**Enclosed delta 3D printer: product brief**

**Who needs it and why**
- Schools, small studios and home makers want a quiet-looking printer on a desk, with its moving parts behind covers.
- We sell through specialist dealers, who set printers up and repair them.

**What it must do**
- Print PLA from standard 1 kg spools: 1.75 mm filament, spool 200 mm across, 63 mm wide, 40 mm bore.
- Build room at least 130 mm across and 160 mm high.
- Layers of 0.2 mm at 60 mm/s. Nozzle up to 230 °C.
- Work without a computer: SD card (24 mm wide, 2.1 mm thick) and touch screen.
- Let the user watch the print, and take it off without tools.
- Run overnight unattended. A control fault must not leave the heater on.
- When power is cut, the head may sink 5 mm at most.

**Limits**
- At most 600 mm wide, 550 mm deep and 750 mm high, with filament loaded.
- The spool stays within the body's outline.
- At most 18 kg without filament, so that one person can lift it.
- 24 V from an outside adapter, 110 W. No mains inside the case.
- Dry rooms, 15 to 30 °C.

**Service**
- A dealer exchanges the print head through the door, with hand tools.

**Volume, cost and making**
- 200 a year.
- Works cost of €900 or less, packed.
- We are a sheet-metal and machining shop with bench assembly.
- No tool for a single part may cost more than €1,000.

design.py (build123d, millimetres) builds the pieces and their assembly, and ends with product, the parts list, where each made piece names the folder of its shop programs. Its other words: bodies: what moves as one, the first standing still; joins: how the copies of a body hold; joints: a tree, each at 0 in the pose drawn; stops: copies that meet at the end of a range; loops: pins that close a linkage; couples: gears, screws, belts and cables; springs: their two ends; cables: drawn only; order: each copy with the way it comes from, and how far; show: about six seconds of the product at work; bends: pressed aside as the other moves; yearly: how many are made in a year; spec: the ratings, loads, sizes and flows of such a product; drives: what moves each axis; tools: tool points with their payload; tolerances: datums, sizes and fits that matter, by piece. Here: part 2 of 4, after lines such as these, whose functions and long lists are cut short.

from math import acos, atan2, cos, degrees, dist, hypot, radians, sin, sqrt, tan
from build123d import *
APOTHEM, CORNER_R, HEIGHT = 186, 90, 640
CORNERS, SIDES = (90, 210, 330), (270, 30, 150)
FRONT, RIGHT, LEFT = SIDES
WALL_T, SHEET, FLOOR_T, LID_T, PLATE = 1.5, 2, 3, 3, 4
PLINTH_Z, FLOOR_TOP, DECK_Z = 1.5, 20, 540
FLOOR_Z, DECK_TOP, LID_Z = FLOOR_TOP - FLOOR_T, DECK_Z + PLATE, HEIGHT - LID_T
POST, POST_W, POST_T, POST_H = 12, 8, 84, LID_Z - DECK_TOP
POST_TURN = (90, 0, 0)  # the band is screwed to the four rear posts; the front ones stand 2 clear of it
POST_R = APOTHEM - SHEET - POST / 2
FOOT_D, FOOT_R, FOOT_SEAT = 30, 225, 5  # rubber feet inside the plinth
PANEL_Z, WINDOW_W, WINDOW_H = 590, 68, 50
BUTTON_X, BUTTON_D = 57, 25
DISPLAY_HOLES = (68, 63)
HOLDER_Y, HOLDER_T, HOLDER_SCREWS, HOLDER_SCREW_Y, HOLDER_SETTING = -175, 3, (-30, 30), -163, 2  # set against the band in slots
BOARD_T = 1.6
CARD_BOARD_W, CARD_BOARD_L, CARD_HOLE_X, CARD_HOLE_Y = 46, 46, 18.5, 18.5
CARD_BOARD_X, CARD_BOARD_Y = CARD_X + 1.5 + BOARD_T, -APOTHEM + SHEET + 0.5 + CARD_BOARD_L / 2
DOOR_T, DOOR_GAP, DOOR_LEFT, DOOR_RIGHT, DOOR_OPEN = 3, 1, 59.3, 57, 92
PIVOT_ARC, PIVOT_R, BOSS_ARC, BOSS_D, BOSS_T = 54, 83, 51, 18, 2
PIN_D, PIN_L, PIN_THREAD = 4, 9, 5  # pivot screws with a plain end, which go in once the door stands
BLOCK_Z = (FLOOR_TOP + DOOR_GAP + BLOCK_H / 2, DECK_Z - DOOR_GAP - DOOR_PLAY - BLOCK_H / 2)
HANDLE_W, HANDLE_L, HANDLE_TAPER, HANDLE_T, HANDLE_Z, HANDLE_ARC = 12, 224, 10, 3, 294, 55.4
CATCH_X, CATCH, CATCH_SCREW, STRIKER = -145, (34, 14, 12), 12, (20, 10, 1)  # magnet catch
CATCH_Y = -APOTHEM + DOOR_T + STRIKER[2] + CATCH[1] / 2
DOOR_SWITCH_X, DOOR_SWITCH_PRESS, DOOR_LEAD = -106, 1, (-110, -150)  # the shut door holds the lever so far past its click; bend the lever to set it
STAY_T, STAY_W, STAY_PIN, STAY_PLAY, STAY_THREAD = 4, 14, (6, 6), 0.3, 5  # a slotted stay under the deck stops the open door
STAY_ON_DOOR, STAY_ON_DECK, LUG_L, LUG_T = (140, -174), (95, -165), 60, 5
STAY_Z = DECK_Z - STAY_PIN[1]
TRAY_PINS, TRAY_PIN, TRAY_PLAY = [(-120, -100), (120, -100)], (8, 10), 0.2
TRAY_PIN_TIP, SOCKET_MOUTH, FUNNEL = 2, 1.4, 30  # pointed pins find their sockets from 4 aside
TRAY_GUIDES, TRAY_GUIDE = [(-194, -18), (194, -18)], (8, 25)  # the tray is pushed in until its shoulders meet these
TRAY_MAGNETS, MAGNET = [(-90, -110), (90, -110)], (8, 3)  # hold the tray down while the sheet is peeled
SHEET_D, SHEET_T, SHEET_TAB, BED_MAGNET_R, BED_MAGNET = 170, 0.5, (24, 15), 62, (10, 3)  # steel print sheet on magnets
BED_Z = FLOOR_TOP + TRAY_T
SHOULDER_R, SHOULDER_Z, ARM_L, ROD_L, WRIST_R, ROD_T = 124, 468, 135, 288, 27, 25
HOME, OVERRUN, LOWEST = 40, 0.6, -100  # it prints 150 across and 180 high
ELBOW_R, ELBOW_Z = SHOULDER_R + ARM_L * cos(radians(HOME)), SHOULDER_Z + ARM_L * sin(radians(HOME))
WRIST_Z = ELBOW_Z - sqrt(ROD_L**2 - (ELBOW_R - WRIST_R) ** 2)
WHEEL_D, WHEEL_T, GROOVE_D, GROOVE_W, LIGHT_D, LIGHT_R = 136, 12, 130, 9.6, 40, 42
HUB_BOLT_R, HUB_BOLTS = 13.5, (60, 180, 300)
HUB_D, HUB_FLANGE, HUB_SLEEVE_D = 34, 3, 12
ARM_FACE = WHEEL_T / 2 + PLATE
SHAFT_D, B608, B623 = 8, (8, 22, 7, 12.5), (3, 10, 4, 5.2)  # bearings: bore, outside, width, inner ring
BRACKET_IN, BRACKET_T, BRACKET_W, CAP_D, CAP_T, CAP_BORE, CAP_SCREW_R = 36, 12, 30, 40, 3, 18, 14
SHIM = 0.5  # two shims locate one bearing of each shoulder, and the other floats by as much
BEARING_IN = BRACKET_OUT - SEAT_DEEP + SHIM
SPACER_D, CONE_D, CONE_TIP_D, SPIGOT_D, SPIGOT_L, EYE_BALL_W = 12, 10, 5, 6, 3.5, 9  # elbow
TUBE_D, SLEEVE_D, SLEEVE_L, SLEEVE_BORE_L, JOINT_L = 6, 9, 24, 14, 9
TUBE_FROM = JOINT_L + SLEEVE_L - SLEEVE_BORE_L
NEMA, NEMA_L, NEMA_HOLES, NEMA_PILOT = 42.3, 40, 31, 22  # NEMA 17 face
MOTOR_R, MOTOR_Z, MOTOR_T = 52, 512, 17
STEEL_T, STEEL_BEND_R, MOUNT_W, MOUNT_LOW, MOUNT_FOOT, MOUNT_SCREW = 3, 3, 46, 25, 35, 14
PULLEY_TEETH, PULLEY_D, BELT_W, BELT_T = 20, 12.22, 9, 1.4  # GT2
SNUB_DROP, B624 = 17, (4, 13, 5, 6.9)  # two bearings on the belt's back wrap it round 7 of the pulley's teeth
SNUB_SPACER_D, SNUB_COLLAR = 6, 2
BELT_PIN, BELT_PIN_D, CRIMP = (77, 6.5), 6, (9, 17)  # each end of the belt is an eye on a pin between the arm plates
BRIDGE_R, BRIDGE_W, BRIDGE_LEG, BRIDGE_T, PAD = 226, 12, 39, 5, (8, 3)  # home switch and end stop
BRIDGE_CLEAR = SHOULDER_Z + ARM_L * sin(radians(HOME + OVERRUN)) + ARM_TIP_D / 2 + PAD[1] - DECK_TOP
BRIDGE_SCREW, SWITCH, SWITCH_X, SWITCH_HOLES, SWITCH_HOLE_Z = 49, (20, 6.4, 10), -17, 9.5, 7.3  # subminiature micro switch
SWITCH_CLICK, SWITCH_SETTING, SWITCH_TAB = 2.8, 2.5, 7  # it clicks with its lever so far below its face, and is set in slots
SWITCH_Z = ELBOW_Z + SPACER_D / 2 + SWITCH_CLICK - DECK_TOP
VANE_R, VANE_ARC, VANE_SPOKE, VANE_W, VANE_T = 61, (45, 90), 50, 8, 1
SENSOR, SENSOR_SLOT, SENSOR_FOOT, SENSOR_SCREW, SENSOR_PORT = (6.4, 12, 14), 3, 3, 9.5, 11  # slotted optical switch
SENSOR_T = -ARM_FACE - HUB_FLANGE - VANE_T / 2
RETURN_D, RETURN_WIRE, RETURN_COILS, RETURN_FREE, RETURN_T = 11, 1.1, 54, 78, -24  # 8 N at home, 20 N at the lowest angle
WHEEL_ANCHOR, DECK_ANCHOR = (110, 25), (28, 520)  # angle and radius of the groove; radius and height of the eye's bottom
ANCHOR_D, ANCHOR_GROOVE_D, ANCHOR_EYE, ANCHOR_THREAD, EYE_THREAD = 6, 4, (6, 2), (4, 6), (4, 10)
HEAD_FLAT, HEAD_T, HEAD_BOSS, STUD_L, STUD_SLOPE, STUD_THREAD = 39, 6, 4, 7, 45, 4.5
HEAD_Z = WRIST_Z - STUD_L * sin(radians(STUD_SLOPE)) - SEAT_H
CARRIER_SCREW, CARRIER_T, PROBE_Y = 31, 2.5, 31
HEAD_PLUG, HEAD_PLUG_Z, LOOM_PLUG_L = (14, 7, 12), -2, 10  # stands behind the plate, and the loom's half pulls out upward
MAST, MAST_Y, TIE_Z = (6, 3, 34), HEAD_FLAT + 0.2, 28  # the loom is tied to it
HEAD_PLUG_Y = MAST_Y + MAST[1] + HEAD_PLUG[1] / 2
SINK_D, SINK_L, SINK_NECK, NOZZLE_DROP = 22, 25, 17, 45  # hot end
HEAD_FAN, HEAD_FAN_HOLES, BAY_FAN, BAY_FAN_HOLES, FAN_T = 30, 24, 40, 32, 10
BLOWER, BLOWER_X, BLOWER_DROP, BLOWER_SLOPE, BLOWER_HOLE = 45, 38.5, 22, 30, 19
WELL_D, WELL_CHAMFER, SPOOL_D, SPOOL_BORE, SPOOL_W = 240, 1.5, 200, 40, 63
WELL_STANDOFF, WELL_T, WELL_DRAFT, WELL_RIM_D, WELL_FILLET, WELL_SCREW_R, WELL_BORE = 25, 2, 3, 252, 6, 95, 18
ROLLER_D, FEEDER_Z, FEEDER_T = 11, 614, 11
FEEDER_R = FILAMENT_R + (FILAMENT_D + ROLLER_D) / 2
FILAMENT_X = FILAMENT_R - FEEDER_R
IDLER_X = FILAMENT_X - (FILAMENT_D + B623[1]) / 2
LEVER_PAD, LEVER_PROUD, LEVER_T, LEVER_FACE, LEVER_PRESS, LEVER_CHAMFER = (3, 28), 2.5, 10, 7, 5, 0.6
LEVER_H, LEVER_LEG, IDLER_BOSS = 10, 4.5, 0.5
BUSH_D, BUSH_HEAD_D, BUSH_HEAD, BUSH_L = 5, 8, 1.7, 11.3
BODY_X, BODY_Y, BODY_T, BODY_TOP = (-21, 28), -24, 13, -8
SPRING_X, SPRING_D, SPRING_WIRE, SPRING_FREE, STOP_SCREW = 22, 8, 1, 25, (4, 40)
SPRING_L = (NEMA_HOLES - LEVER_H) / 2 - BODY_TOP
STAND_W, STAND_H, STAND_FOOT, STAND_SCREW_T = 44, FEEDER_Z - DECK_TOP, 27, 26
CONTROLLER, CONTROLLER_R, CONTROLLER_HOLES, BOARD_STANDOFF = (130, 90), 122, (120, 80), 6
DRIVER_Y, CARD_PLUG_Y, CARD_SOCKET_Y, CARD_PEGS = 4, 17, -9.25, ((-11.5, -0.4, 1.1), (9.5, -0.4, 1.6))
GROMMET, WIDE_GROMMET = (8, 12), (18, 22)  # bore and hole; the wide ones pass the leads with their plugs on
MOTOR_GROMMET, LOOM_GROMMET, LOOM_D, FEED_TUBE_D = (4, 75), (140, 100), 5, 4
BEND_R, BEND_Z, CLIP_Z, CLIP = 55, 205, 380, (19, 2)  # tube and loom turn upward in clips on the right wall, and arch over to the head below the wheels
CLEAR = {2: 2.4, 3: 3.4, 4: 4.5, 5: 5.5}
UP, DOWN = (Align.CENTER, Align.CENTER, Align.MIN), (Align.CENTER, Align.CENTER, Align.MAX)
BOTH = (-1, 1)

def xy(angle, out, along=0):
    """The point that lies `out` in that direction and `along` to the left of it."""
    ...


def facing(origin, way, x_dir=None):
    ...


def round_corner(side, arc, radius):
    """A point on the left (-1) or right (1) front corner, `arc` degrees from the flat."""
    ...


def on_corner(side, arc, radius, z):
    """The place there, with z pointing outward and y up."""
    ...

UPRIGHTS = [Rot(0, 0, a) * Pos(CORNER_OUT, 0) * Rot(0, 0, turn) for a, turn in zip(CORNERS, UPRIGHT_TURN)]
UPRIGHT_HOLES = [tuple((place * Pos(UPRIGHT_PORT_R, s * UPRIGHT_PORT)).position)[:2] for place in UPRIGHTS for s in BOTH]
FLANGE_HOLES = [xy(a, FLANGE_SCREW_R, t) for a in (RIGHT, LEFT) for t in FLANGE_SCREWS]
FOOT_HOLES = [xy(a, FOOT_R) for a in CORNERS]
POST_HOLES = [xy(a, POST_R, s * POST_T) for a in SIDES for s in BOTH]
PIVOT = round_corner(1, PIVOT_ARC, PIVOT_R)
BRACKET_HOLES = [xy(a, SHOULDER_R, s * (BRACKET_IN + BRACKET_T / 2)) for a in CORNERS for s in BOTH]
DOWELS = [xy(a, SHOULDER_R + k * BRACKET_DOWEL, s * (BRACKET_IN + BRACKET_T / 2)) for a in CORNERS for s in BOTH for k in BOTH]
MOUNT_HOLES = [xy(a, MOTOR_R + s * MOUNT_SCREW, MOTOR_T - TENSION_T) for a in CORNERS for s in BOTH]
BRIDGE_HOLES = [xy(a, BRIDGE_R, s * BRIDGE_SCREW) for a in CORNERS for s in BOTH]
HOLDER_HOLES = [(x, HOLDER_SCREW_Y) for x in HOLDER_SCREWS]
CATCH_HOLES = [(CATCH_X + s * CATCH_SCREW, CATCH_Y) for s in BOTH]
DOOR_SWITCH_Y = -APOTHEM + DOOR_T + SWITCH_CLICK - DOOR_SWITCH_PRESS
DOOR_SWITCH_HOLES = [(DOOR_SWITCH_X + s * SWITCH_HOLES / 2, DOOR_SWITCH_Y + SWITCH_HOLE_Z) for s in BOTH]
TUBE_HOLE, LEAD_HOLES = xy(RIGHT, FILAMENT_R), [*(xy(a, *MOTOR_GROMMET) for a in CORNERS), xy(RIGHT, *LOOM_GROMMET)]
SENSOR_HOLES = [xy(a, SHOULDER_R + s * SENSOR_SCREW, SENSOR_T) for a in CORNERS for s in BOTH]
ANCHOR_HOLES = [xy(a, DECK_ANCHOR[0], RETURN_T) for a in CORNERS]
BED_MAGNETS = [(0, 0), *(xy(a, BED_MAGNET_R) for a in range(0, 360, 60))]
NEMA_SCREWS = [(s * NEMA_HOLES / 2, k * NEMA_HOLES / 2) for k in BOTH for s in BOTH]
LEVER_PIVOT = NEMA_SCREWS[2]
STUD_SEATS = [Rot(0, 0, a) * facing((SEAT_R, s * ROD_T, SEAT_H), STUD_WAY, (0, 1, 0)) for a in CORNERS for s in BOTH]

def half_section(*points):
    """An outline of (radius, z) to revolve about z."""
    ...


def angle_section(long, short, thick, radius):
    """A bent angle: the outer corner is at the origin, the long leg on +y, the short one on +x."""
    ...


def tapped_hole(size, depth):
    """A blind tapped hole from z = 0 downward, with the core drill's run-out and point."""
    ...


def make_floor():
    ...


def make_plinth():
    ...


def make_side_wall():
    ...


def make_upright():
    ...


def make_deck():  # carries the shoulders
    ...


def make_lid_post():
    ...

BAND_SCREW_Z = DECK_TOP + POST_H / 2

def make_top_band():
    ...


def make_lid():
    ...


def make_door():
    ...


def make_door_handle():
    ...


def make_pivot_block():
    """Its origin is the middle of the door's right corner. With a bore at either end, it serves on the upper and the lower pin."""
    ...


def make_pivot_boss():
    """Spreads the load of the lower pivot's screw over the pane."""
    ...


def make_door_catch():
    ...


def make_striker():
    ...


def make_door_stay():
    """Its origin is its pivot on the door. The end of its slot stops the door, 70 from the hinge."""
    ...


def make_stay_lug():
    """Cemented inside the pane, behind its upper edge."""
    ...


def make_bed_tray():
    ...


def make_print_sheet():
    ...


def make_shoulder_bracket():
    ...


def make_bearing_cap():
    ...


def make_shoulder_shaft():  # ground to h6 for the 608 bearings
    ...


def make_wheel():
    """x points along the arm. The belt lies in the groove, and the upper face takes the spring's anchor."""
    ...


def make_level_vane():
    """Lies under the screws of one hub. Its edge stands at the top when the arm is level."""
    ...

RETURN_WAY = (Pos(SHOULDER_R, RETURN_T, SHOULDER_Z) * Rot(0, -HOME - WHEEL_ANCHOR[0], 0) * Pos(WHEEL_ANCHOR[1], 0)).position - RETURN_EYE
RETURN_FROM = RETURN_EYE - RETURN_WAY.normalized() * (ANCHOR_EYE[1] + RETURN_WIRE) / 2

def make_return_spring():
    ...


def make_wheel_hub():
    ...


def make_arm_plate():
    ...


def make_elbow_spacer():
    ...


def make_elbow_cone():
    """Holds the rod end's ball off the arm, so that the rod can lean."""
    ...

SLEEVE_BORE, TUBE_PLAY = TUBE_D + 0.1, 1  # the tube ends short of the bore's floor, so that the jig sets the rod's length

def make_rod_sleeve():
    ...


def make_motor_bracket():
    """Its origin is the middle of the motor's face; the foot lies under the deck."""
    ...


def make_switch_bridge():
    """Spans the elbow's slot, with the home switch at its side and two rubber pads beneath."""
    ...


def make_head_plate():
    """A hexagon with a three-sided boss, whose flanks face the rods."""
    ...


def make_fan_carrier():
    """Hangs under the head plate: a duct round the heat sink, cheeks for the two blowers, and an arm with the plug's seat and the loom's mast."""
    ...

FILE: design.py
# ---------------------------------------------------------------- feeder: origins on the motor's axis, x outward, y up
def make_feeder_bracket():
    along = Plane(origin=(0, -STAND_H, STEEL_T), x_dir=(0, 0, -1), z_dir=(1, 0, 0))
    with BuildPart() as bracket:
        extrude(along * angle_section(STAND_H + NEMA / 2, STAND_FOOT, STEEL_T, STEEL_BEND_R), STAND_W / 2, both=True)
        fillet(bracket.edges().filter_by(Axis.Z).group_by(Axis.Y)[-1], 4)
        Hole(NEMA_PILOT / 2 + 0.15)
        with Locations(*NEMA_SCREWS[:3]):
            Hole(CLEAR[3] / 2)
        with Locations(*(facing((s * MOUNT_SCREW, STEEL_T - STAND_H, FEEDER_T - STAND_SCREW_T), (0, 1, 0)) for s in BOTH)):
            Hole(CLEAR[4] / 2, STEEL_T)
    return bracket.part


FILAMENT_H, FITTING_TAP, GUIDE_D, GUIDE_MOUTH = FEEDER_T - STEEL_T, 5.5, 2.2, 8
SPRING_H = FILAMENT_H - LEVER_FACE + LEVER_T / 2


def body_outline():
    with BuildSketch() as outline:
        with Locations((BODY_X[0], BODY_Y)):
            RectangleRounded(BODY_X[1] - BODY_X[0], BODY_TOP - BODY_Y, 2, align=Align.MIN)
    return outline.sketch


def make_feeder_body():
    """Guides the filament from the roller into the tube's fitting, and seats the spring round the lever's stop screw."""
    fitting = tapped_hole(6, FITTING_TAP)
    with BuildPart() as body:
        extrude(body_outline(), BODY_T)
        with Locations(*NEMA_SCREWS[:2]):
            Hole(CLEAR[3] / 2)
        with Locations(facing((FILAMENT_X, BODY_Y, FILAMENT_H), (0, -1, 0))):
            add(fitting, mode=Mode.SUBTRACT)
        with Locations(facing((FILAMENT_X, BODY_TOP, FILAMENT_H), (0, 1, 0))):
            CounterSinkHole(GUIDE_D / 2, GUIDE_MOUTH / 2, counter_sink_angle=2 * FUNNEL)
        with Locations(facing((SPRING_X, BODY_TOP, SPRING_H), (0, 1, 0))):
            Hole(STOP_SCREW[0] / 2)
    return body.part


def lever_outline():
    px, py = LEVER_PIVOT
    r, top = LEVER_H / 2, HEIGHT + LEVER_PROUD - FEEDER_Z
    with BuildSketch() as outline:
        Polygon((px - r, py + r), (px - r, -4), (IDLER_X + 4, -4), (IDLER_X + 4, py - r), (LEVER_PAD[1], py - r), (LEVER_PAD[1], top), (LEVER_PAD[0], top), (LEVER_PAD[0], py + r), align=None)
        for corner, radius in (((px - r, py + r), 4), ((px - r, -4), 4), ((IDLER_X + 4, -4), 3.5), ((IDLER_X + 4, py - r), 2.2), ((LEVER_PAD[0], py + r), 2.2), ((LEVER_PAD[0], top), 1.5), ((LEVER_PAD[1], top), 1.5)):
            fillet(outline.vertices().sort_by_distance(corner)[0], radius)
    return outline.sketch


LEVER_STEP_Y, INLET_D, INLET_MOUTH = 6.5, 2.8, 4.4


def make_feeder_lever():
    """Its pad stands through the lid; its leg carries the idler."""
    with BuildPart() as lever:
        extrude(lever_outline(), LEVER_T, dir=(0, 0, 1))
        chamfer(lever.edges().filter_by(Axis.Z, reverse=True), LEVER_CHAMFER)
        with Locations((IDLER_X, LEVER_STEP_Y, LEVER_LEG)):
            Box(2 * LEVER_H + 4, 2 * LEVER_H, LEVER_T, align=(Align.CENTER, Align.MAX, Align.MIN), mode=Mode.SUBTRACT)
        with Locations((IDLER_X, 0, LEVER_LEG)):
            Cylinder(B623[3] / 2, IDLER_BOSS, align=UP)
            Hole(3 / 2)
        with Locations(LEVER_PIVOT):
            Hole(BUSH_D / 2)
        with Locations(facing((FILAMENT_X, LEVER_PIVOT[1] + LEVER_H / 2, LEVER_FACE), (0, 1, 0))):
            CounterSinkHole(INLET_D / 2, INLET_MOUTH / 2, LEVER_H + 1, 90)
    return lever.part


BUSH_FIT_D, BUSH_BORE, BUSH_LEAD = BUSH_D - 0.05, 3.1, 0.3


def make_lever_bush():
    r, bore = BUSH_FIT_D / 2, BUSH_BORE / 2
    with BuildPart() as bush:
        revolve(half_section((bore, 0), (r - BUSH_LEAD, 0), (r, BUSH_LEAD), (r, BUSH_L), (BUSH_HEAD_D / 2, BUSH_L), (BUSH_HEAD_D / 2, BUSH_L + BUSH_HEAD), (bore, BUSH_L + BUSH_HEAD)), Axis.Z)
    return bush.part


def make_feeder_spring():
    with BuildPart() as spring:
        Cylinder(SPRING_D / 2, SPRING_L, align=UP)
        Hole(SPRING_D / 2 - SPRING_WIRE)
    return spring.part


# ---------------------------------------------------------------- panel and boards
DISPLAY_Y = -APOTHEM + SHEET + 5.9  # the back of the display's board


def make_panel_holder():
    """Stands on the deck behind the band, with the display, the button and the card board."""
    z, left, right, back = PANEL_Z - DECK_TOP, CARD_BOARD_X + 3, BUTTON_X + 18, HOLDER_Y + HOLDER_T
    with BuildPart() as holder:
        with Locations((left, HOLDER_Y, 0)):
            Box(right - left, HOLDER_T, z + 38, align=Align.MIN)
            Box(right - left, 20, PLATE, align=Align.MIN)
            Box(HOLDER_T, CARD_BOARD_Y + CARD_BOARD_L / 2 - HOLDER_Y, z + CARD_BOARD_W / 2, align=Align.MIN)
        with BuildSketch(Plane.YZ.offset(BUTTON_X - 19)):
            Polygon((back, PLATE), (HOLDER_Y + 20, PLATE), (back, z), align=None)
        extrude(amount=HOLDER_T)
        with Locations(facing((0, DISPLAY_Y, z), (0, -1, 0), (1, 0, 0))):
            Box(56, 46, 20, mode=Mode.SUBTRACT)
            with GridLocations(*DISPLAY_HOLES, 2, 2):
                Cylinder(3, back - DISPLAY_Y, align=DOWN)
                Hole(1.7 / 2, back - DISPLAY_Y)
        with Locations(facing((BUTTON_X, -APOTHEM + SHEET + 0.2, z), (0, -1, 0))):
            Cylinder(15, back + APOTHEM - SHEET - 0.2, align=DOWN)
            Hole(22.3 / 2, 20)  # 22 mm panel button
        with Locations(*(facing((CARD_BOARD_X, CARD_BOARD_Y + CARD_HOLE_Y, z + s * CARD_HOLE_X), (-1, 0, 0)) for s in BOTH)):
            Cylinder(3, 3, align=DOWN)
            Hole(1.7 / 2, 3 + HOLDER_T)
        with BuildSketch():
            with Locations(*HOLDER_HOLES):
                SlotCenterToCenter(HOLDER_SETTING, CLEAR[3], rotation=90)
        extrude(amount=PLATE, mode=Mode.SUBTRACT)
    return holder.part


def make_controller():
    with BuildPart() as board:
        Box(*CONTROLLER, BOARD_T, align=UP)
        with GridLocations(*CONTROLLER_HOLES, 2, 2):
            Hole(3.2 / 2)
    return board.part


def make_card_board():
    with BuildPart() as board:
        Box(CARD_BOARD_W, CARD_BOARD_L, BOARD_T, align=UP)
        with Locations(*((s * CARD_HOLE_X, CARD_HOLE_Y) for s in BOTH)):
            Hole(2.7 / 2)
        for x, y, d in CARD_PEGS:
            with Locations((x, y)):
                Hole(d / 2)
    return board.part


# ---------------------------------------------------------------- bought units
def make_stator():
    with BuildPart() as stator:
        for top, length, corner in ((0, 9, 4), (-9, NEMA_L - 19, 5.5), (10 - NEMA_L, 10, 4)):
            with BuildSketch(Plane.XY.offset(top)) as square:
                Rectangle(NEMA, NEMA)
                chamfer(square.vertices(), corner)
            extrude(amount=-length)
        Cylinder(NEMA_PILOT / 2, 2, align=UP)
        with Locations((-NEMA / 2, 0, 5 - NEMA_L)):
            Box(12, 16, 8)
            with Locations((-6, 0, 0)):
                Box(9, 13.5, 4.5, mode=Mode.SUBTRACT)  # JST PH socket, 6 ways
        with Locations((0, 0, -8)):
            Cylinder(12.2, 24, align=DOWN, mode=Mode.SUBTRACT)
        Hole(5.05 / 2)
        with Locations(*NEMA_SCREWS):
            Hole(3 / 2, 4.5)
    return stator.part


def make_rotor():
    with BuildPart() as rotor:
        with Locations((0, 0, 2 - NEMA_L)):
            Cylinder(2.5, NEMA_L + 22, align=UP)
        with Locations((0, 0, -8.05)):
            Cylinder(12, 23.9, align=DOWN)
        with Locations((2, 0, 4)):
            Box(2, 6, 20, align=(Align.MIN, Align.CENTER, Align.MIN), mode=Mode.SUBTRACT)
    return rotor.part


PULLEY_SCREW_Z = -9.25


def make_pulley():
    with BuildPart() as pulley:
        with BuildSketch():
            Circle(PULLEY_D / 2)
            with PolarLocations(PULLEY_D / 2 - 0.2, PULLEY_TEETH):
                Circle(0.56, mode=Mode.SUBTRACT)
        extrude(amount=5.5, both=True)
        with Locations((0, 0, 5.5)):
            Cylinder(8, 1.5, align=UP)
        with Locations((0, 0, -5.5)):
            Cylinder(8, 7.5, align=DOWN)
        Hole(2.5)
        with Locations(facing((8, 0, PULLEY_SCREW_Z), (1, 0, 0))):
            Hole(3 / 2, 8)
    return pulley.part


def belt_run(grow):
    """The belt's toothed face (grow = 0) or its back, round wheel, pulley and snub roller; the roller's radius counts as negative."""
    x, y = MOTOR_R - SHOULDER_R, MOTOR_Z - SHOULDER_Z
    rims = [(Vector(0, 0), GROOVE_D / 2 + grow), (Vector(x, y), PULLEY_D / 2 + grow), (Vector(x, y - SNUB_DROP), grow - BELT_T - B624[1] / 2)]
    strands = []
    for (a, ra), (b, rb) in zip(rims, rims[1:] + rims[:1]):
        out = Vector(xy(degrees(atan2((b - a).Y, (b - a).X) - acos((ra - rb) / (b - a).length)), 1))
        strands.append((a + out * ra, b + out * rb))
    with BuildSketch() as run:
        with BuildLine():
            for (start, end), (onward, _) in zip(strands, strands[1:] + strands[:1]):
                Line(start, end)
                TangentArc(end, onward, tangent=(end - start).normalized())
        make_face()
    return run.sketch


def make_belt():
    """Its origin is the wheel's axis, with x outward and y up."""
    outside, inside = belt_run(BELT_T), belt_run(0)
    with BuildPart() as belt:
        extrude(outside, BELT_W / 2, both=True)
        extrude(inside, BELT_W, both=True, mode=Mode.SUBTRACT)
    return belt.part


EYE_OUT = (GROOVE_D - BELT_PIN_D) / 2
EYE_REACH = sqrt(hypot(*BELT_PIN) ** 2 - EYE_OUT**2)
EYE_ARC = degrees(atan2(BELT_PIN[1], BELT_PIN[0]) + atan2(EYE_REACH, EYE_OUT))


def make_belt_eye():
    """x points from the wheel's axis to where the belt leaves the groove. The end is folded round its pin, meshed on itself and crimped in a sleeve."""
    teeth, back, loop = GROOVE_D / 2, GROOVE_D / 2 + BELT_T, BELT_PIN_D / 2 + BELT_T
    with BuildPart() as eye:
        with BuildSketch():
            Polygon((teeth, 0), (teeth, CRIMP[0] - EYE_REACH), (EYE_OUT - loop, -EYE_REACH), (back, -EYE_REACH), (back, 0), align=None)
            Circle(back + 0.02, mode=Mode.SUBTRACT)
            with Locations((EYE_OUT, -EYE_REACH)):
                Circle(loop)
                Circle(BELT_PIN_D / 2, mode=Mode.SUBTRACT)
        extrude(amount=BELT_W / 2, both=True)
        with Locations((back + 0.5, CRIMP[0] - EYE_REACH)):
            Box(2 * BELT_T + 0.5, CRIMP[1] - CRIMP[0], BELT_W + 1, align=(Align.MAX, Align.MIN, Align.CENTER))
    return eye.part


def make_level_sensor():
    """Its origin is its seat under the deck, and its socket stands up through it."""
    with BuildPart() as sensor:
        Box(*SENSOR, align=DOWN)
        Box(SENSOR[0], SENSOR_SLOT, SENSOR[2], align=DOWN, mode=Mode.SUBTRACT)
        with BuildSketch():
            SlotCenterToCenter(2 * SENSOR_SCREW, SENSOR[0])
            with GridLocations(2 * SENSOR_SCREW, 0, 2, 1):
                Circle(3.2 / 2, mode=Mode.SUBTRACT)
        extrude(amount=-SENSOR_FOOT)
        Box(4.5, 8, 6, align=UP)  # JST PH socket, 3 ways
    return sensor.part


def make_wheel_anchor():
    """Its origin is its seat; the spring's hook lies in the groove."""
    r, neck, reach, half = ANCHOR_D / 2, ANCHOR_GROOVE_D / 2, -RETURN_T - WHEEL_T / 2, RETURN_WIRE / 2 + 0.15
    groove = [(r, reach - half), (neck, reach - half), (neck, reach + half), (r, reach + half)]
    return screw([(ANCHOR_THREAD[0] / 2, 0), (r, 0), *groove, (r, reach + 4)], *ANCHOR_THREAD, 3, reach + 4, 2.5)


def make_deck_anchor():
    """Its origin is its seat; the eye opens along x."""
    ring, reach = ANCHOR_EYE[0] / 2, DECK_Z - DECK_ANCHOR[1]
    with BuildPart() as anchor:
        Cylinder(ANCHOR_D / 2, reach - 2 * ring + 0.2, align=UP)
        Cylinder(EYE_THREAD[0] / 2, EYE_THREAD[1], align=DOWN)
        with Locations(facing((0, 0, reach - ring), (1, 0, 0))):
            Torus(ring, ANCHOR_EYE[1] / 2)
    return anchor.part


def make_feed_roller():
    with BuildPart() as roller:
        with BuildSketch():
            Circle(ROLLER_D / 2)
            with PolarLocations(ROLLER_D / 2, 26):
                Rectangle(0.6, 0.6, rotation=45, mode=Mode.SUBTRACT)
        extrude(amount=2.5, both=True)
        with Locations((0, 0, -2.5)):
            Cylinder(ROLLER_D / 2, 4.5, align=DOWN)
        Hole(2.5)
        with Locations(facing((ROLLER_D / 2, 0, -4.75), (1, 0, 0))):
            Hole(3 / 2, ROLLER_D / 2)
    return roller.part


def make_rod_end():
    with BuildPart() as end:
        Cylinder(5.5, 3.6, rotation=(90, 0, 0))
        revolve(half_section((0, 4.5), (1.8, 4.5), (3.5, JOINT_L - 1.5), (3.5, JOINT_L), (2, JOINT_L), (2, JOINT_L + 8), (0, JOINT_L + 8)), Axis.Z)
        Sphere(3.605, mode=Mode.SUBTRACT)
    return end.part


def make_rod_end_ball():
    with BuildPart() as ball:
        Sphere(3.6)
        Cylinder(2.05, EYE_BALL_W)
        Hole(1.5)
    return ball.part


def make_wrist_socket():
    r = SLEEVE_D / 2
    with BuildPart() as socket:
        revolve(half_section((0, 0), (3.2, -2.2), (3.9, -2.2), (r, -0.8), (r, JOINT_L), (2, JOINT_L), (2, JOINT_L + 8), (0, JOINT_L + 8)), Axis.Z)
        Sphere(3.505, mode=Mode.SUBTRACT)
    return socket.part


def make_wrist_stud():
    """Its origin is its seat on the head plate."""
    with BuildPart() as stud:
        with BuildSketch():
            RegularPolygon(2.5, 6, major_radius=False)
        extrude(amount=1.8)
        Cylinder(1.25, STUD_L, align=UP)
        Cylinder(1.5, STUD_THREAD, align=DOWN)
        with Locations((0, 0, STUD_L)):
            Sphere(3.5)
    return stud.part


def tube(outside, bore, length):
    with BuildPart() as piece:
        Cylinder(outside / 2, length, align=UP)
        if bore:
            Hole(bore / 2)
    return piece.part


def make_heat_sink():
    with BuildPart() as sink:
        Cylinder(6, SINK_NECK, align=UP)
        Cylinder(4.5, SINK_L, align=DOWN)
        with Locations(*((0, 0, -2.4 * k) for k in range(11))):
            Cylinder(SINK_D / 2, 1, align=DOWN)
        with Locations((0, 0, SINK_NECK)):
            Hole(3, 6)
            Hole(2.05, SINK_NECK + SINK_L - 6)
        Hole(1)
    return sink.part


def make_heater_block():
    """With its heat break; its origin is that of the heat sink."""
    with BuildPart() as block:
        with Locations((0, 0, -SINK_L)):
            Cylinder(1.5, 3.5, align=DOWN)
        with Locations((0, 3, 5 - NOZZLE_DROP)):
            Box(16, 20, 11.5, align=UP)
        chamfer(block.edges().filter_by(GeomType.LINE).filter_by(lambda e: e.length > 10), 0.8)
        Hole(1, NOZZLE_DROP)  # the melt channel, from the heat sink to the nozzle
        for y, z, d in ((7.5, 9.5, 6), (-4.5, 9, 3)):
            with Locations(facing((0, y, z - NOZZLE_DROP), (1, 0, 0))):
                Hole(d / 2)
    return block.part


def make_nozzle():
    with BuildPart() as nozzle:
        Cone(0.5, 2.2, 2, align=UP)
        with BuildSketch(Plane.XY.offset(2)):
            RegularPolygon(3.5, 6, major_radius=False)
        extrude(amount=3)
        with Locations((0, 0, 5)):
            Hole(1, 3.5)
        Hole(0.2)
    return nozzle.part


def make_probe():
    with BuildPart() as probe:
        Cylinder(4, 50, align=UP)
        chamfer(probe.edges().filter_by(GeomType.CIRCLE), 0.5)
    return probe.part


def axial_fan(size, holes, hole_d):
    with BuildPart() as fan:
        with BuildSketch():
            RectangleRounded(size, size, 2.5)
            Circle(size / 2 - 1, mode=Mode.SUBTRACT)
            with GridLocations(holes, holes, 2, 2):
                Circle(hole_d / 2, mode=Mode.SUBTRACT)
        extrude(amount=FAN_T)
        Cylinder(size / 4, FAN_T - 1, align=UP)
        Box(size - 1, 2, 1.2, align=UP)
        Box(2, size - 1, 1.2, align=UP)
        with Locations(*(Rot(0, 0, 360 * k / 7) * Pos(size * 0.32, 0, 5.2) * Rot(50, 0, 0) for k in range(7))):
            Box(size * 0.24, 7, 0.7)
    return fan.part


BLOWER_SEAT = -0.5


def make_blower():
    """Draws air from below and blows it out toward -x."""
    with BuildPart() as blower:
        Box(BLOWER, BLOWER, FAN_T)
        fillet(blower.edges().filter_by(Axis.Z).group_by(Axis.X)[-1], 1.5)
        Cylinder(19.5, FAN_T - 2, mode=Mode.SUBTRACT)
        Cylinder(15, FAN_T, align=DOWN, mode=Mode.SUBTRACT)
        Box(BLOWER, 30, FAN_T - 2, align=(Align.MAX, Align.CENTER, Align.CENTER), mode=Mode.SUBTRACT)
        Cylinder(9, FAN_T - 2)
        with Locations((0, 0, FAN_T / 2 - 1)):
            with PolarLocations(15.5, 15):
                Box(5, 0.7, 7, rotation=(0, 0, 25), align=DOWN)
        with Locations(*(facing((BLOWER_HOLE, s * BLOWER_HOLE, -FAN_T / 2), (0, 0, -1)) for s in BOTH)):
            CounterBoreHole(1.2, 2.3, FAN_T / 2 + BLOWER_SEAT)
    return blower.part


def make_fitting():
    with BuildPart() as fitting:
        with BuildSketch():
            RegularPolygon(5, 6, major_radius=False)
        extrude(amount=6)
        Cylinder(3.5, 9, align=UP)
        with Locations((0, 0, 9)):
            Cylinder(4.5, 1.2, align=UP)
        Cylinder(3, 4.5, align=DOWN)
        Hole(2.05)
    return fitting.part


def make_head_plug():
    """The half with the head's leads; its origin is the face where the halves meet."""
    with BuildPart() as plug:
        Box(*HEAD_PLUG, align=DOWN)
    return plug.part


def make_loom_plug():
    with BuildPart() as plug:
        Box(HEAD_PLUG[0] - 1, HEAD_PLUG[1] - 1, LOOM_PLUG_L, align=UP)
        with Locations((0, HEAD_PLUG[1] / 2, 0)):
            Box(4, 3, LOOM_PLUG_L - 2, align=UP)
    return plug.part


def make_loom_tie():
    """Its origin is on the mast's front face."""
    with BuildPart() as tie:
        with BuildSketch():
            with Locations((0, (MAST[1] + LOOM_D) / 2)):
                RectangleRounded(MAST[0] + 2, MAST[1] + LOOM_D + 2, 1)
                Rectangle(MAST[0], MAST[1] + LOOM_D, mode=Mode.SUBTRACT)
        extrude(amount=1.25, both=True)
    return tie.part


CLIP_H = CLIP[1] + LOOM_D / 2 + 0.1


def make_wall_clip():
    """Snaps shut round tube and loom, which run side by side along y."""
    with BuildPart() as clip:
        Box(CLIP[0], CLIP[0], CLIP[1], align=UP)
        with BuildSketch(Plane.XZ):
            with Locations((0, CLIP_H)):
                RectangleRounded(LOOM_D + FEED_TUBE_D + 3.5, LOOM_D + 3, 2)
                SlotOverall(LOOM_D + FEED_TUBE_D + 0.6, LOOM_D + 0.2, mode=Mode.SUBTRACT)
        extrude(amount=5, both=True)
    return clip.part


def make_tray_pin():
    r, tip, top = TRAY_PIN[0] / 2, TRAY_PIN_TIP / 2, TRAY_PIN[1]
    with BuildPart() as pin:
        revolve(half_section((1.5, 0), (r, 0), (r, top - (r - tip) / tan(radians(FUNNEL))), (tip, top), (0, top), (0, 6.5), (1.5, 6.5)), Axis.Z)
    return pin.part


def make_home_switch():
    with BuildPart() as switch:
        Box(*SWITCH, align=UP)
        with Locations(*((x, 0, SWITCH[2]) for x in (-8, 0, 8))):
            Box(0.5, 3, 3.5, align=UP)
        with Locations((-8.5, 0, 0)):
            Box(2, 3.6, 1, align=DOWN)
        with Locations(*(facing((s * SWITCH_HOLES / 2, 0, SWITCH_HOLE_Z), (0, 1, 0)) for s in BOTH)):
            Hole(CLEAR[2] / 2)
    return switch.part


def make_switch_lever(press=0):
    """Its origin is that of the switch; at home its tip lies on the elbow spacer. The shut door presses its own lever further."""
    reach, tip = ELBOW_R - BRIDGE_R - SWITCH_X, press - SWITCH_CLICK
    path = [(-9.5, -1.3), (-7.5, -1.3), (reach - 4, tip), (reach + 4, tip)]
    with BuildPart() as lever:
        extrude(half_section(*path, *((x, z + 0.3) for x, z in reversed(path))), 1.8, both=True)
    return lever.part


def make_display():
    """Its origin is the back of its board."""
    with BuildPart() as display:
        Box(77, 70, BOARD_T, align=UP)
        with GridLocations(*DISPLAY_HOLES, 2, 2):
            Hole(1.25)
        Box(77, 56, 5.6, align=UP)
        Box(14, 7, 7, align=DOWN)  # JST XH socket, 4 ways
    return display.part


def make_power_button():
    with BuildPart() as button:
        Cylinder(BUTTON_D / 2 - 0.4, SHEET + 0.2, align=UP)
        chamfer(button.edges().sort_by(Axis.Z)[-1], 0.3)
        Cylinder(11, 18, align=DOWN)
        Box(14, 14, 28, align=DOWN)
        with Locations(*((s * 4, 0, -28) for s in BOTH)):
            Box(0.8, 4.8, 7, align=DOWN)
    return button.part


def make_supply_socket():
    with BuildPart() as socket:
        revolve(half_section((0, -13), (3.25, -13), (3.25, -8), (4, -8), (4, 0), (5, 0), (5, 2), (2.8, 2), (2.8, -7), (1, -7), (1, 1), (0, 1)), Axis.Z)
    return socket.part


def make_spool():
    r, bore, full = SPOOL_D / 2, SPOOL_BORE / 2, 90
    with BuildPart() as spool:
        revolve(half_section((bore, 0), (r, 0), (r, 3), (full, 3), (full, SPOOL_W - 3), (r, SPOOL_W - 3), (r, SPOOL_W), (bore, SPOOL_W)), Axis.Z)
    return spool.part


def make_foot():
    r = FOOT_D / 2
    with BuildPart() as foot:
        revolve(half_section((1.7, 0), (r, 0), (r - 2, -FLOOR_Z), (6, -FLOOR_Z), (6, -FOOT_SEAT), (1.7, -FOOT_SEAT)), Axis.Z)
    return foot.part


def grommet(size):
    bore, groove, lip = size[0] / 2, size[1] / 2, size[1] / 2 + 1.8
    with BuildPart() as piece:
        revolve(half_section((bore, -1.5), (groove - 0.3, -1.5), (groove + 0.7, 0), (groove, 0), (groove, PLATE), (lip, PLATE), (lip - 0.8, PLATE + 1.5), (bore, PLATE + 1.5)), Axis.Z)
    return piece.part


def make_insert():
    with BuildPart() as insert:
        Cylinder(2, 6, align=DOWN)
        Hole(1.5)
    return insert.part


def make_pad():
    with BuildPart() as pad:
        Cone(PAD[0] / 2 - 0.65, PAD[0] / 2, PAD[1], align=DOWN)
    return pad.part


# ---------------------------------------------------------------- standard parts
def screw(head, d, length, key, socket_top, socket_deep):
    with BuildPart() as piece:
        revolve(half_section((0, -length), (0.38 * d, -length), (d / 2, 0.12 * d - length), *head, (0, socket_top)), Axis.Z)
        with BuildSketch(Plane.XY.offset(socket_top)):
            RegularPolygon(key / 2, 6, major_radius=False)
        extrude(amount=-socket_deep, mode=Mode.SUBTRACT)
    return piece.part


def cap_screw(d, length):
    r, key = {2: (1.9, 1.5), 3: (2.75, 2.5), 4: (3.5, 3), 5: (4.25, 4)}[d]
    return screw([(d / 2, 0), (r, 0), (r, 0.9 * d), (0.9 * r, d)], d, length, key, d, 0.55 * d)


def button_screw(d, length):
    r, high = 0.95 * d, 0.55 * d
    return screw([(d / 2, 0), (r, 0), (r, 0.15 * high), (0.9 * r, 0.4 * high), (0.4 * r + 0.2, high)], d, length, {3: 2, 4: 2.5, 5: 3}[d], high, 0.6 * high)


def flat_screw(d, length):
    return screw([(d / 2, -0.62 * d), (1.12 * d, 0)], d, length, {3: 2, 4: 2.5}[d], 0, 0.43 * d)


def make_pivot_pin():
    d = PIN_THREAD
    return screw([(PIN_D / 2, -FLOOR_T), (d / 2, -FLOOR_T), (d / 2, 0), (4.25, 0), (4.25, 3.5)], PIN_D, FLOOR_T + PIN_L, 3, 3.5, 2.3)


def make_stay_screw():
    """Its origin is the end of its shoulder."""
    r, shoulder = STAY_PIN[0] / 2, STAY_PIN[1]
    return screw([(STAY_THREAD / 2, 0), (r, 0), (r, shoulder), (5, shoulder), (5, shoulder + 4.5)], STAY_THREAD, STAY_T, 3, shoulder + 4.5, 2.5)


def set_screw(d, length):
    return screw([(d / 2, 0)], d, length, d / 2, 0, d / 2)


def hexagon_screw(d, length, flats, high):
    with BuildPart() as piece:
        with BuildSketch():
            RegularPolygon(flats / 2, 6, major_radius=False)
        extrude(amount=high)
        revolve(half_section((0, -length), (0.38 * d, -length), (d / 2, 0.12 * d - length), (d / 2, 0), (0, 0)), Axis.Z)
    return piece.part

def tapping_screw(length):
    with BuildPart() as piece:
        revolve(half_section((0, -length), (0.2, -length), (1.1, 1.76 - length), (1.1, 0), (2.1, 0), (2.1, 1.06), (1.4, 1.83), (0, 1.83)), Axis.Z)
        with Locations((0, 0, 1.83)):
            Box(2, 0.5, 1, align=DOWN, mode=Mode.SUBTRACT)
            Box(0.5, 2, 1, align=DOWN, mode=Mode.SUBTRACT)
    return piece.part


def nut(d, flats, high):
    with BuildPart() as piece:
        with BuildSketch():
            RegularPolygon(flats / 2, 6, major_radius=False)
            Circle(d / 2, mode=Mode.SUBTRACT)
        extrude(amount=high)
    return piece.part


def lock_nut(d, flats, high, collar):
    with BuildPart() as piece:
        add(nut(d, flats, high))
        with Locations((0, 0, high)):
            Cone(flats / 2 - 0.2, flats / 2 - 0.7, collar, align=UP)
        Hole(d / 2)
    return piece.part


def standoff(length, tapped):
    with BuildPart() as piece:
        with BuildSketch():
            RegularPolygon(2.75, 6, major_radius=False)
        extrude(amount=length)
        Cylinder(1.5, 6, align=DOWN)
        with Locations((0, 0, length)):
            Hole(1.5, tapped)
    return piece.part


def dowel(d, length):
    with BuildPart() as piece:
        Cylinder(d / 2, length, align=UP)
        chamfer(piece.edges().filter_by(GeomType.CIRCLE), 0.3)
    return piece.part


def inner_ring(bearing):
    return tube(bearing[3], bearing[0], bearing[2])


def outer_ring(bearing):
    return tube(bearing[1], bearing[3] + 0.1, bearing[2])


# ---------------------------------------------------------------- places
def across(side, t, x=0, z=0):
    """On the axis across an arm or a home switch, t to that side, with z pointing away from the middle."""
    return facing((x, side * t, z), (0, side, 0), (1, 0, 0))


def at(points, z, way=1):
    return [facing((*p, z), (0, 0, way), (1, 0, 0)) for p in points]


def on_band(side, t, z, depth=0):
    return Rot(0, 0, side) * facing((APOTHEM - depth, t, z), (1, 0, 0), (0, 1, 0))


FLIP = Rot(180, 0, 0)
SHOULDERS = [Rot(0, 0, a) * Pos(SHOULDER_R, 0, SHOULDER_Z) for a in CORNERS]
ARMS = [place * Rot(0, -HOME, 0) for place in SHOULDERS]
WHEELS = [place * across(-1, 0) for place in ARMS]
BRACKETS = [place * facing((0, s * BRACKET_IN, 0), (0, s, 0), (-s, 0, 0)) for place in SHOULDERS for s in BOTH]
MOTORS = [Rot(0, 0, a) * facing((MOTOR_R, MOTOR_T, MOTOR_Z), (0, -1, 0), (1, 0, 0)) for a in CORNERS]
SNUBS = [place * Pos(0, -SNUB_DROP) for place in MOTORS]
BELT_EYES = [place * across(s, 0) * Rot(0, 0, EYE_ARC) for place in ARMS for s in BOTH]
RETURN_SPRINGS = [Rot(0, 0, a) * facing(RETURN_FROM, RETURN_WAY, (RETURN_WAY.Z, 0, -RETURN_WAY.X)) for a in CORNERS]
BRIDGES = [Rot(0, 0, a) * Pos(BRIDGE_R, 0, DECK_TOP) for a in CORNERS]
SWITCH_SCREWS = [place * Pos(SWITCH_X + s * SWITCH_HOLES / 2, 0, SWITCH_Z + SWITCH_HOLE_Z) for place in BRIDGES for s in BOTH]
ROD_WAY = Vector(ELBOW_R - WRIST_R, 0, ELBOW_Z - WRIST_Z)
RODS = [Rot(0, 0, a) * facing((WRIST_R, s * ROD_T, WRIST_Z), ROD_WAY, (ROD_WAY.Z, 0, -ROD_WAY.X)) for a in CORNERS for s in BOTH]
ROD_TOP = Pos(0, 0, ROD_L) * FLIP
HEAD = Pos(0, 0, HEAD_Z)
HEAD_FAN_AT = HEAD * facing((0, FAN_T - HEAD_FLAT, -HEAD_FAN / 2), (0, -1, 0), (1, 0, 0))
FEEDER = Rot(0, 0, RIGHT) * facing((FEEDER_R, FEEDER_T, FEEDER_Z), (0, -1, 0), (1, 0, 0))
FEEDER_MOTOR = FEEDER * Rot(0, 0, 90)
LEVER = FEEDER * Pos(0, 0, FEEDER_T - LEVER_FACE)
SPRING = LEVER * facing((SPRING_X, BODY_TOP, LEVER_T / 2), (0, 1, 0))
STOP_GAP = (SPRING_X + 0.38 * STOP_SCREW[0] - LEVER_PIVOT[0]) * tan(radians(LEVER_PRESS))
DISPLAY = facing((0, DISPLAY_Y, PANEL_Z), (0, -1, 0), (1, 0, 0))
CARD_BOARD = facing((CARD_BOARD_X, CARD_BOARD_Y, PANEL_Z), (-1, 0, 0), (0, 0, 1))
BOARD = Rot(0, 0, LEFT) * Pos(CONTROLLER_R, 0, DECK_TOP + BOARD_STANDOFF) * Rot(0, 0, -90)
STAY = facing((*STAY_ON_DOOR, STAY_Z), (0, 0, 1), Vector(STAY_ON_DECK) - Vector(STAY_ON_DOOR))
CLIP_GAP = (LOOM_D + FEED_TUBE_D) / 2
CLIPS = [on_band(RIGHT, t, z, WALL_T) * FLIP for t, z in ((2 * BEND_R - CLIP_GAP / 2, CLIP_Z), (2 * BEND_R - CLIP_GAP / 2, BEND_Z), (CLIP_GAP / 2, BEND_Z))]
CATCH_AT = facing((CATCH_X, CATCH_Y - CATCH[1] / 2, DECK_Z - CATCH[2] / 2), (0, -1, 0), (1, 0, 0))
DOOR_SWITCH_AT = facing((DOOR_SWITCH_X, DOOR_SWITCH_Y, DECK_Z - SWITCH[1] / 2), (0, 1, 0), (1, 0, 0))


def square(pitch_x, pitch_y):
    return [Pos(s * pitch_x / 2, k * pitch_y / 2) for k in BOTH for s in BOTH]


if __name__ == "__main__":
    side_wall, upright, lid_post, pivot_block = make_side_wall(), make_upright(), make_lid_post(), make_pivot_block()
    bracket, cap, shaft, wheel, hub = make_shoulder_bracket(), make_bearing_cap(), make_shoulder_shaft(), make_wheel(), make_wheel_hub()
    arm_plate, spacer, cone, sleeve, vane = make_arm_plate(), make_elbow_spacer(), make_elbow_cone(), make_rod_sleeve(), make_level_vane()
    motor_bracket, bridge, stator, rotor, pulley, belt = make_motor_bracket(), make_switch_bridge(), make_stator(), make_rotor(), make_pulley(), make_belt()
    rod_end, rod_end_ball, socket, stud = make_rod_end(), make_rod_end_ball(), make_wrist_socket(), make_wrist_stud()
    switch, switch_lever, pad, blower, fitting = make_home_switch(), make_switch_lever(), make_pad(), make_blower(), make_fitting()
    foot, rod_tube, bed_magnet, magnet, insert = make_foot(), tube(TUBE_D, 4, ROD_L - 2 * (TUBE_FROM + TUBE_PLAY)), tube(BED_MAGNET[0], 0, BED_MAGNET[1]), tube(MAGNET[0], 0, MAGNET[1]), make_insert()
    belt_eye, belt_pin, sensor, return_spring = make_belt_eye(), tube(BELT_PIN_D, 3, WHEEL_T), make_level_sensor(), make_return_spring()
    wheel_anchor, deck_anchor, wide_grommet, clip = make_wheel_anchor(), make_deck_anchor(), grommet(WIDE_GROMMET), make_wall_clip()
    narrow_grommet, m2x10 = grommet(GROMMET), cap_screw(2, 10)
    inner_624, outer_624, snub_spacer, snub_collar = inner_ring(B624), outer_ring(B624), tube(SNUB_SPACER_D, 4.2, MOTOR_T - B624[2] - STEEL_T), tube(SNUB_SPACER_D, 4.2, SNUB_COLLAR)
    inner_608, outer_608, short_standoff, long_standoff = inner_ring(B608), outer_ring(B608), standoff(BOARD_STANDOFF, 5), standoff(WELL_STANDOFF, 8)
    m3x6, m3x8, m3x12, m3x14, m3x16, m3x20, m3x28 = (cap_screw(3, n) for n in (6, 8, 12, 14, 16, 20, 28))
    m2x16, m4x8, m5x16 = cap_screw(2, 16), cap_screw(4, 8), cap_screw(5, 16)
    b3x6, b3x8, b3x16, b5x10 = (button_screw(*size) for size in ((3, 6), (3, 8), (3, 16), (5, 10)))
    f3x10, f3x12, f4x30, s3x5, lock_nut_4 = flat_screw(3, 10), flat_screw(3, 12), flat_screw(4, 30), set_screw(3, 5), lock_nut(4, 7, 3.2, 1.8)
    t6, t16 = (tapping_screw(n) for n in (6.5, 16))
    washer_3, washer_4, washer_5, nut_3 = tube(7, 3.2, 0.5), tube(9, 4.3, 0.8), tube(10, 5.3, 1), nut(3, 5.5, 2.4)
    washer_2, nut_2, shim = tube(5, 2.2, 0.3), nut(2, 4, 1.6), tube(B608[1] - 0.1, 16, SHIM)
    pin_3x10, pin_3x20, pivot_pin, stay_screw = dowel(3, 10), dowel(3, 20), make_pivot_pin(), make_stay_screw()
    tray_pin, tray_guide = make_tray_pin(), tube(TRAY_GUIDE[0], 3, TRAY_GUIDE[1])

    assembly = Compound(children=[
        Pos(0, 0, FLOOR_Z) * make_floor(),  # Floor-1
        Pos(0, 0, PLINTH_Z) * make_plinth(),  # Plinth-1
        *[p * foot for p in at(FOOT_HOLES, FLOOR_Z)],  # Foot
        *[p * f3x12 for p in at(FOOT_HOLES, FLOOR_TOP - 0.04)],  # Foot screw
        *[p * nut_3 for p in at(FOOT_HOLES, FLOOR_Z - FOOT_SEAT, -1)],  # Foot nut
        *[Pos(0, 0, FLOOR_TOP) * p * upright for p in UPRIGHTS],  # Upright
        *[p * m3x12 for p in at(UPRIGHT_HOLES, FLOOR_Z, -1) + at(UPRIGHT_HOLES, DECK_TOP)],  # Upright screw
        *[Pos(0, 0, FLOOR_TOP) * Rot(0, 0, a - FRONT) * side_wall for a in (RIGHT, LEFT)],  # Side wall
        *[p * b3x6 for p in at(FLANGE_HOLES, FLOOR_TOP + WALL_T) + at(FLANGE_HOLES, DECK_Z - WALL_T, -1)],  # Wall screw
        Pos(0, 0, DECK_Z) * make_deck(),  # Deck-1
        *[p * narrow_grommet for p in at([TUBE_HOLE, DOOR_LEAD], DECK_Z)],  # Grommet
        *[p * wide_grommet for p in at(LEAD_HOLES, DECK_Z)],  # Wide grommet
        *[p * clip for p in CLIPS],  # Wall clip
        *[Rot(0, 0, a) * Pos(POST_R, s * POST_T, DECK_TOP) * Rot(0, 0, turn) * lid_post for a, turn in zip(SIDES, POST_TURN) for s in BOTH],  # Lid post
        *[p * f3x10 for p in at(POST_HOLES, DECK_Z + 0.04, -1)],  # Post screw
        Pos(0, 0, DECK_Z) * make_top_band(),  # Top band-1
        *[on_band(a, s * POST_T, BAND_SCREW_Z) * b3x8 for a in (RIGHT, LEFT) for s in BOTH],  # Band screw
        Pos(0, 0, LID_Z) * make_lid(),  # Lid-1
        *[p * f3x10 for p in at(POST_HOLES, HEIGHT - 0.04)],  # Lid screw

        Pos(0, 0, FLOOR_TOP + DOOR_GAP) * make_door(),  # Door-1
        on_corner(-1, HANDLE_ARC, CORNER_R, HANDLE_Z) * make_door_handle(),  # Door handle-1
        *[Pos(*round_corner(1, 0, 0), z) * pivot_block for z in BLOCK_Z],  # Pivot block
        *[on_corner(1, BOSS_ARC, CORNER_R - DOOR_T - 0.1, z) * insert for z in BLOCK_Z],  # Pivot insert
        on_corner(1, BOSS_ARC, CORNER_R, BLOCK_Z[0]) * make_pivot_boss(),  # Pivot boss-1
        on_corner(1, BOSS_ARC, CORNER_R + BOSS_T - 0.04, BLOCK_Z[0]) * f3x10,  # Boss screw-1
        on_corner(1, BOSS_ARC, CORNER_R, BLOCK_Z[1]) * washer_3,  # Pivot washer-1
        on_corner(1, BOSS_ARC, CORNER_R + 0.5, BLOCK_Z[1]) * b3x8,  # Pivot screw-1
        *[p * pivot_pin for p in at([PIVOT], FLOOR_Z, -1) + at([PIVOT], DECK_TOP)],  # Pivot pin
        Pos(*STAY_ON_DOOR, STAY_Z - LUG_T) * make_stay_lug(),  # Stay lug-1
        STAY * make_door_stay(),  # Door stay-1
        *[p * stay_screw for p in at([STAY_ON_DOOR], STAY_Z, -1) + at([STAY_ON_DECK], DECK_Z, -1)],  # Stay screw
        CATCH_AT * make_striker(),  # Striker-1
        Pos(CATCH_X, CATCH_Y, DECK_Z - CATCH[2] / 2) * make_door_catch(),  # Door catch-1
        CATCH_AT * Pos(0, 0, -3.2) * magnet,  # Catch magnet-1
        *[p * m3x16 for p in at(CATCH_HOLES, DECK_Z - CATCH[2], -1)],  # Catch screw
        DOOR_SWITCH_AT * switch,  # Door switch-1
        DOOR_SWITCH_AT * make_switch_lever(DOOR_SWITCH_PRESS),  # Door switch lever-1
        *[p * m2x10 for p in at(DOOR_SWITCH_HOLES, DECK_Z - SWITCH[1], -1)],  # Door switch screw

        *[p * tray_pin for p in at(TRAY_PINS, FLOOR_TOP)],  # Tray pin
        *[p * tray_guide for p in at(TRAY_GUIDES, FLOOR_TOP)],  # Tray guide
        *[p * m3x8 for p in at(TRAY_PINS + TRAY_GUIDES, FLOOR_Z, -1)],  # Pin screw
        *[p * magnet for p in at(TRAY_MAGNETS, FLOOR_TOP, -1) + at(TRAY_MAGNETS, FLOOR_TOP)],  # Tray magnet
        Pos(0, 0, FLOOR_TOP) * make_bed_tray(),  # Bed tray-1
        *[p * bed_magnet for p in at(BED_MAGNETS, BED_Z - SHEET_T, -1)],  # Bed magnet
        Pos(0, 0, BED_Z - SHEET_T) * make_print_sheet(),  # Print sheet-1

        *[p * bracket for p in BRACKETS],  # Shoulder bracket
        *[p * m5x16 for p in at(BRACKET_HOLES, DECK_TOP)],  # Bracket screw
        *[p * pin_3x10 for p in at(DOWELS, DECK_TOP, -1)],  # Bracket dowel
        *[p * Pos(0, 0, BEARING_IN - BRACKET_IN) * outer_608 for p in BRACKETS],  # Shoulder bearing outer ring
        *[p * Pos(0, 0, BEARING_IN - BRACKET_IN) * inner_608 for p in BRACKETS],  # Shoulder bearing inner ring
        *[p * Pos(0, 0, BEARING_IN - BRACKET_IN + z) * shim for p in BRACKETS[::2] for z in (-SHIM, B608[2])],  # Bearing shim
        *[p * Pos(0, 0, BRACKET_T) * cap for p in BRACKETS],  # Bearing cap
        *[p * Pos(s * CAP_SCREW_R, 0, BRACKET_T + CAP_T) * b3x8 for p in BRACKETS for s in BOTH],  # Cap screw
        *[p * shaft for p in WHEELS],  # Shoulder shaft
        *[p * across(s, BEARING_IN + B608[2]) * washer_5 for p in ARMS for s in BOTH],  # Shaft washer
        *[p * across(s, BEARING_IN + B608[2] + 1) * b5x10 for p in ARMS for s in BOTH],  # Thread-locked shaft screw
        *[p * wheel for p in WHEELS],  # Wheel
        *[p * Pos(HUB_BOLT_R, 0, -10) * pin_3x20 for p in WHEELS],  # Wheel dowel
        *[p * across(s, WHEEL_T / 2) * arm_plate for p in ARMS for s in BOTH],  # Arm plate
        *[p * across(s, ARM_FACE) * hub for p in ARMS for s in BOTH],  # Wheel hub
        *[p * across(1, ARM_FACE + HUB_FLANGE) * Pos(*xy(a, HUB_BOLT_R)) * m3x12 for p in ARMS for a in HUB_BOLTS],  # Hub screw
        *[p * Pos(0, 0, ARM_FACE + HUB_FLANGE) * vane for p in WHEELS],  # Level vane
        *[p * Pos(*xy(a, HUB_BOLT_R), ARM_FACE + HUB_FLANGE + VANE_T) * m3x14 for p in WHEELS for a in HUB_BOLTS],  # Vane screw
        *[p * Pos(ARM_L, 0) * spacer for p in WHEELS],  # Elbow spacer
        *[p * across(s, ARM_FACE, ARM_L) * cone for p in ARMS for s in BOTH],  # Elbow cone
        *[p * across(s, ROD_T, ARM_L) * rod_end_ball for p in ARMS for s in BOTH],  # Rod end ball
        *[p * across(s, ROD_T + EYE_BALL_W / 2, ARM_L) * m3x28 for p in ARMS for s in BOTH],  # Elbow screw
        *[p * across(-1, 0) * belt for p in SHOULDERS],  # Belt
        *[p * belt_eye for p in BELT_EYES],  # Belt eye
        *[p * Pos(EYE_OUT, -EYE_REACH, -WHEEL_T / 2) * belt_pin for p in BELT_EYES],  # Belt pin
        *[p * Pos(EYE_OUT, -EYE_REACH) * end * Pos(0, 0, ARM_FACE) * b3x8 for p in BELT_EYES for end in (Pos(), FLIP)],  # Belt pin screw
        *[p * Pos(*xy(*WHEEL_ANCHOR), WHEEL_T / 2) * wheel_anchor for p in WHEELS],  # Wheel anchor
        *[Rot(0, 0, a) * Pos(DECK_ANCHOR[0], RETURN_T, DECK_Z) * FLIP * deck_anchor for a in CORNERS],  # Deck anchor
        *[p * lock_nut_4 for p in at(ANCHOR_HOLES, DECK_TOP)],  # Anchor nut
        *[p * return_spring for p in RETURN_SPRINGS],  # Return spring
        *[Rot(0, 0, a) * Pos(SHOULDER_R, SENSOR_T, DECK_Z) * sensor for a in CORNERS],  # Level sensor
        *[p * b3x6 for p in at(SENSOR_HOLES, DECK_Z - SENSOR_FOOT, -1)],  # Sensor screw

        *[p * motor_bracket for p in MOTORS],  # Motor bracket
        *[p * stator for p in MOTORS],  # Arm motor
        *[p * rotor for p in MOTORS],  # Arm motor rotor
        *[p * Pos(*hole, STEEL_T) * m3x6 for p in MOTORS for hole in NEMA_SCREWS],  # Motor screw
        *[p * Pos(0, 0, MOTOR_T) * pulley for p in MOTORS],  # Pulley
        *[p * facing((7, 0, MOTOR_T + PULLEY_SCREW_Z), (1, 0, 0)) * s3x5 for p in MOTORS],  # Pulley set screw
        *[p * Pos(0, 0, 0.06) * FLIP * f4x30 for p in SNUBS],  # Snub screw
        *[p * Pos(0, 0, STEEL_T) * snub_spacer for p in SNUBS],  # Snub spacer
        *[p * Pos(0, 0, MOTOR_T - z) * inner_624 for p in SNUBS for z in (B624[2], 0)],  # Snub bearing inner ring
        *[p * Pos(0, 0, MOTOR_T - z) * outer_624 for p in SNUBS for z in (B624[2], 0)],  # Snub bearing outer ring
        *[p * Pos(0, 0, MOTOR_T + B624[2]) * snub_collar for p in SNUBS],  # Snub collar
        *[p * Pos(0, 0, MOTOR_T + B624[2] + SNUB_COLLAR) * lock_nut_4 for p in SNUBS],  # Snub nut
        *[p * washer_4 for p in at(MOUNT_HOLES, DECK_Z - STEEL_T, -1)],  # Tension washer
        *[p * m4x8 for p in at(MOUNT_HOLES, DECK_Z - STEEL_T - 0.8, -1)],  # Tension screw
        *[p * bridge for p in BRIDGES],  # Switch bridge
        *[p * m3x8 for p in at(BRIDGE_HOLES, DECK_TOP + PLATE)],  # Bridge screw
        *[p * Pos(0, s * (ARM_FACE - PLATE / 2), BRIDGE_CLEAR) * pad for p in BRIDGES for s in BOTH],  # Stop pad
        *[p * Pos(SWITCH_X, 0, SWITCH_Z) * switch for p in BRIDGES],  # Home switch
        *[p * Pos(SWITCH_X, 0, SWITCH_Z) * switch_lever for p in BRIDGES],  # Switch lever
        *[p * across(-1, SWITCH[1] / 2) * m2x16 for p in SWITCH_SCREWS],  # Switch screw
        *[p * across(1, SWITCH[1] / 2 + SWITCH_TAB) * washer_2 for p in SWITCH_SCREWS],  # Switch washer
        *[p * across(1, SWITCH[1] / 2 + SWITCH_TAB + 0.3) * nut_2 for p in SWITCH_SCREWS],  # Switch nut

        *[p * Pos(0, 0, TUBE_FROM + TUBE_PLAY) * rod_tube for p in RODS],  # Rod tube
        *[p * end * Pos(0, 0, JOINT_L) * sleeve for p in RODS for end in (Pos(), ROD_TOP)],  # Rod sleeve
        *[p * ROD_TOP * rod_end for p in RODS],  # Rod end
        *[p * socket for p in RODS],  # Wrist socket
        *[HEAD * p * stud for p in STUD_SEATS],  # Wrist stud

        HEAD * make_head_plate(),  # Head plate-1
        HEAD * make_heat_sink(),  # Heat sink-1
        HEAD * make_heater_block(),  # Heater block-1
        HEAD * facing((-8, 7.5, 9.5 - NOZZLE_DROP), (1, 0, 0)) * tube(6, 0, 16),  # Heater cartridge-1
        HEAD * facing((-8, -4.5, 9 - NOZZLE_DROP), (1, 0, 0)) * tube(3, 0, 15),  # Thermistor-1
        HEAD * Pos(0, 0, -NOZZLE_DROP) * make_nozzle(),  # Nozzle-1
        HEAD * Pos(0, 0, HEAD_T + HEAD_BOSS) * nut(12, 18, 6),  # Hot end nut-1
        HEAD * Pos(0, 0, SINK_NECK) * fitting,  # Tube fitting-1
        HEAD * Pos(0, PROBE_Y, 2 - NOZZLE_DROP) * make_probe(),  # Bed probe-1
        HEAD * Pos(0, PROBE_Y, -4) * nut(8, 13, 4),  # Probe nut-1
        HEAD * make_fan_carrier(),  # Fan carrier-1
        HEAD * Pos(0, HEAD_PLUG_Y, HEAD_PLUG_Z) * make_head_plug(),  # Head plug-1
        HEAD * Pos(0, HEAD_PLUG_Y, HEAD_PLUG_Z) * make_loom_plug(),  # Loom plug-1
        HEAD * Pos(0, MAST_Y, TIE_Z) * make_loom_tie(),  # Loom tie-1
        *[HEAD * Pos(s * CARRIER_SCREW, 0, -CARRIER_T) * FLIP * m3x8 for s in BOTH],  # Carrier screw
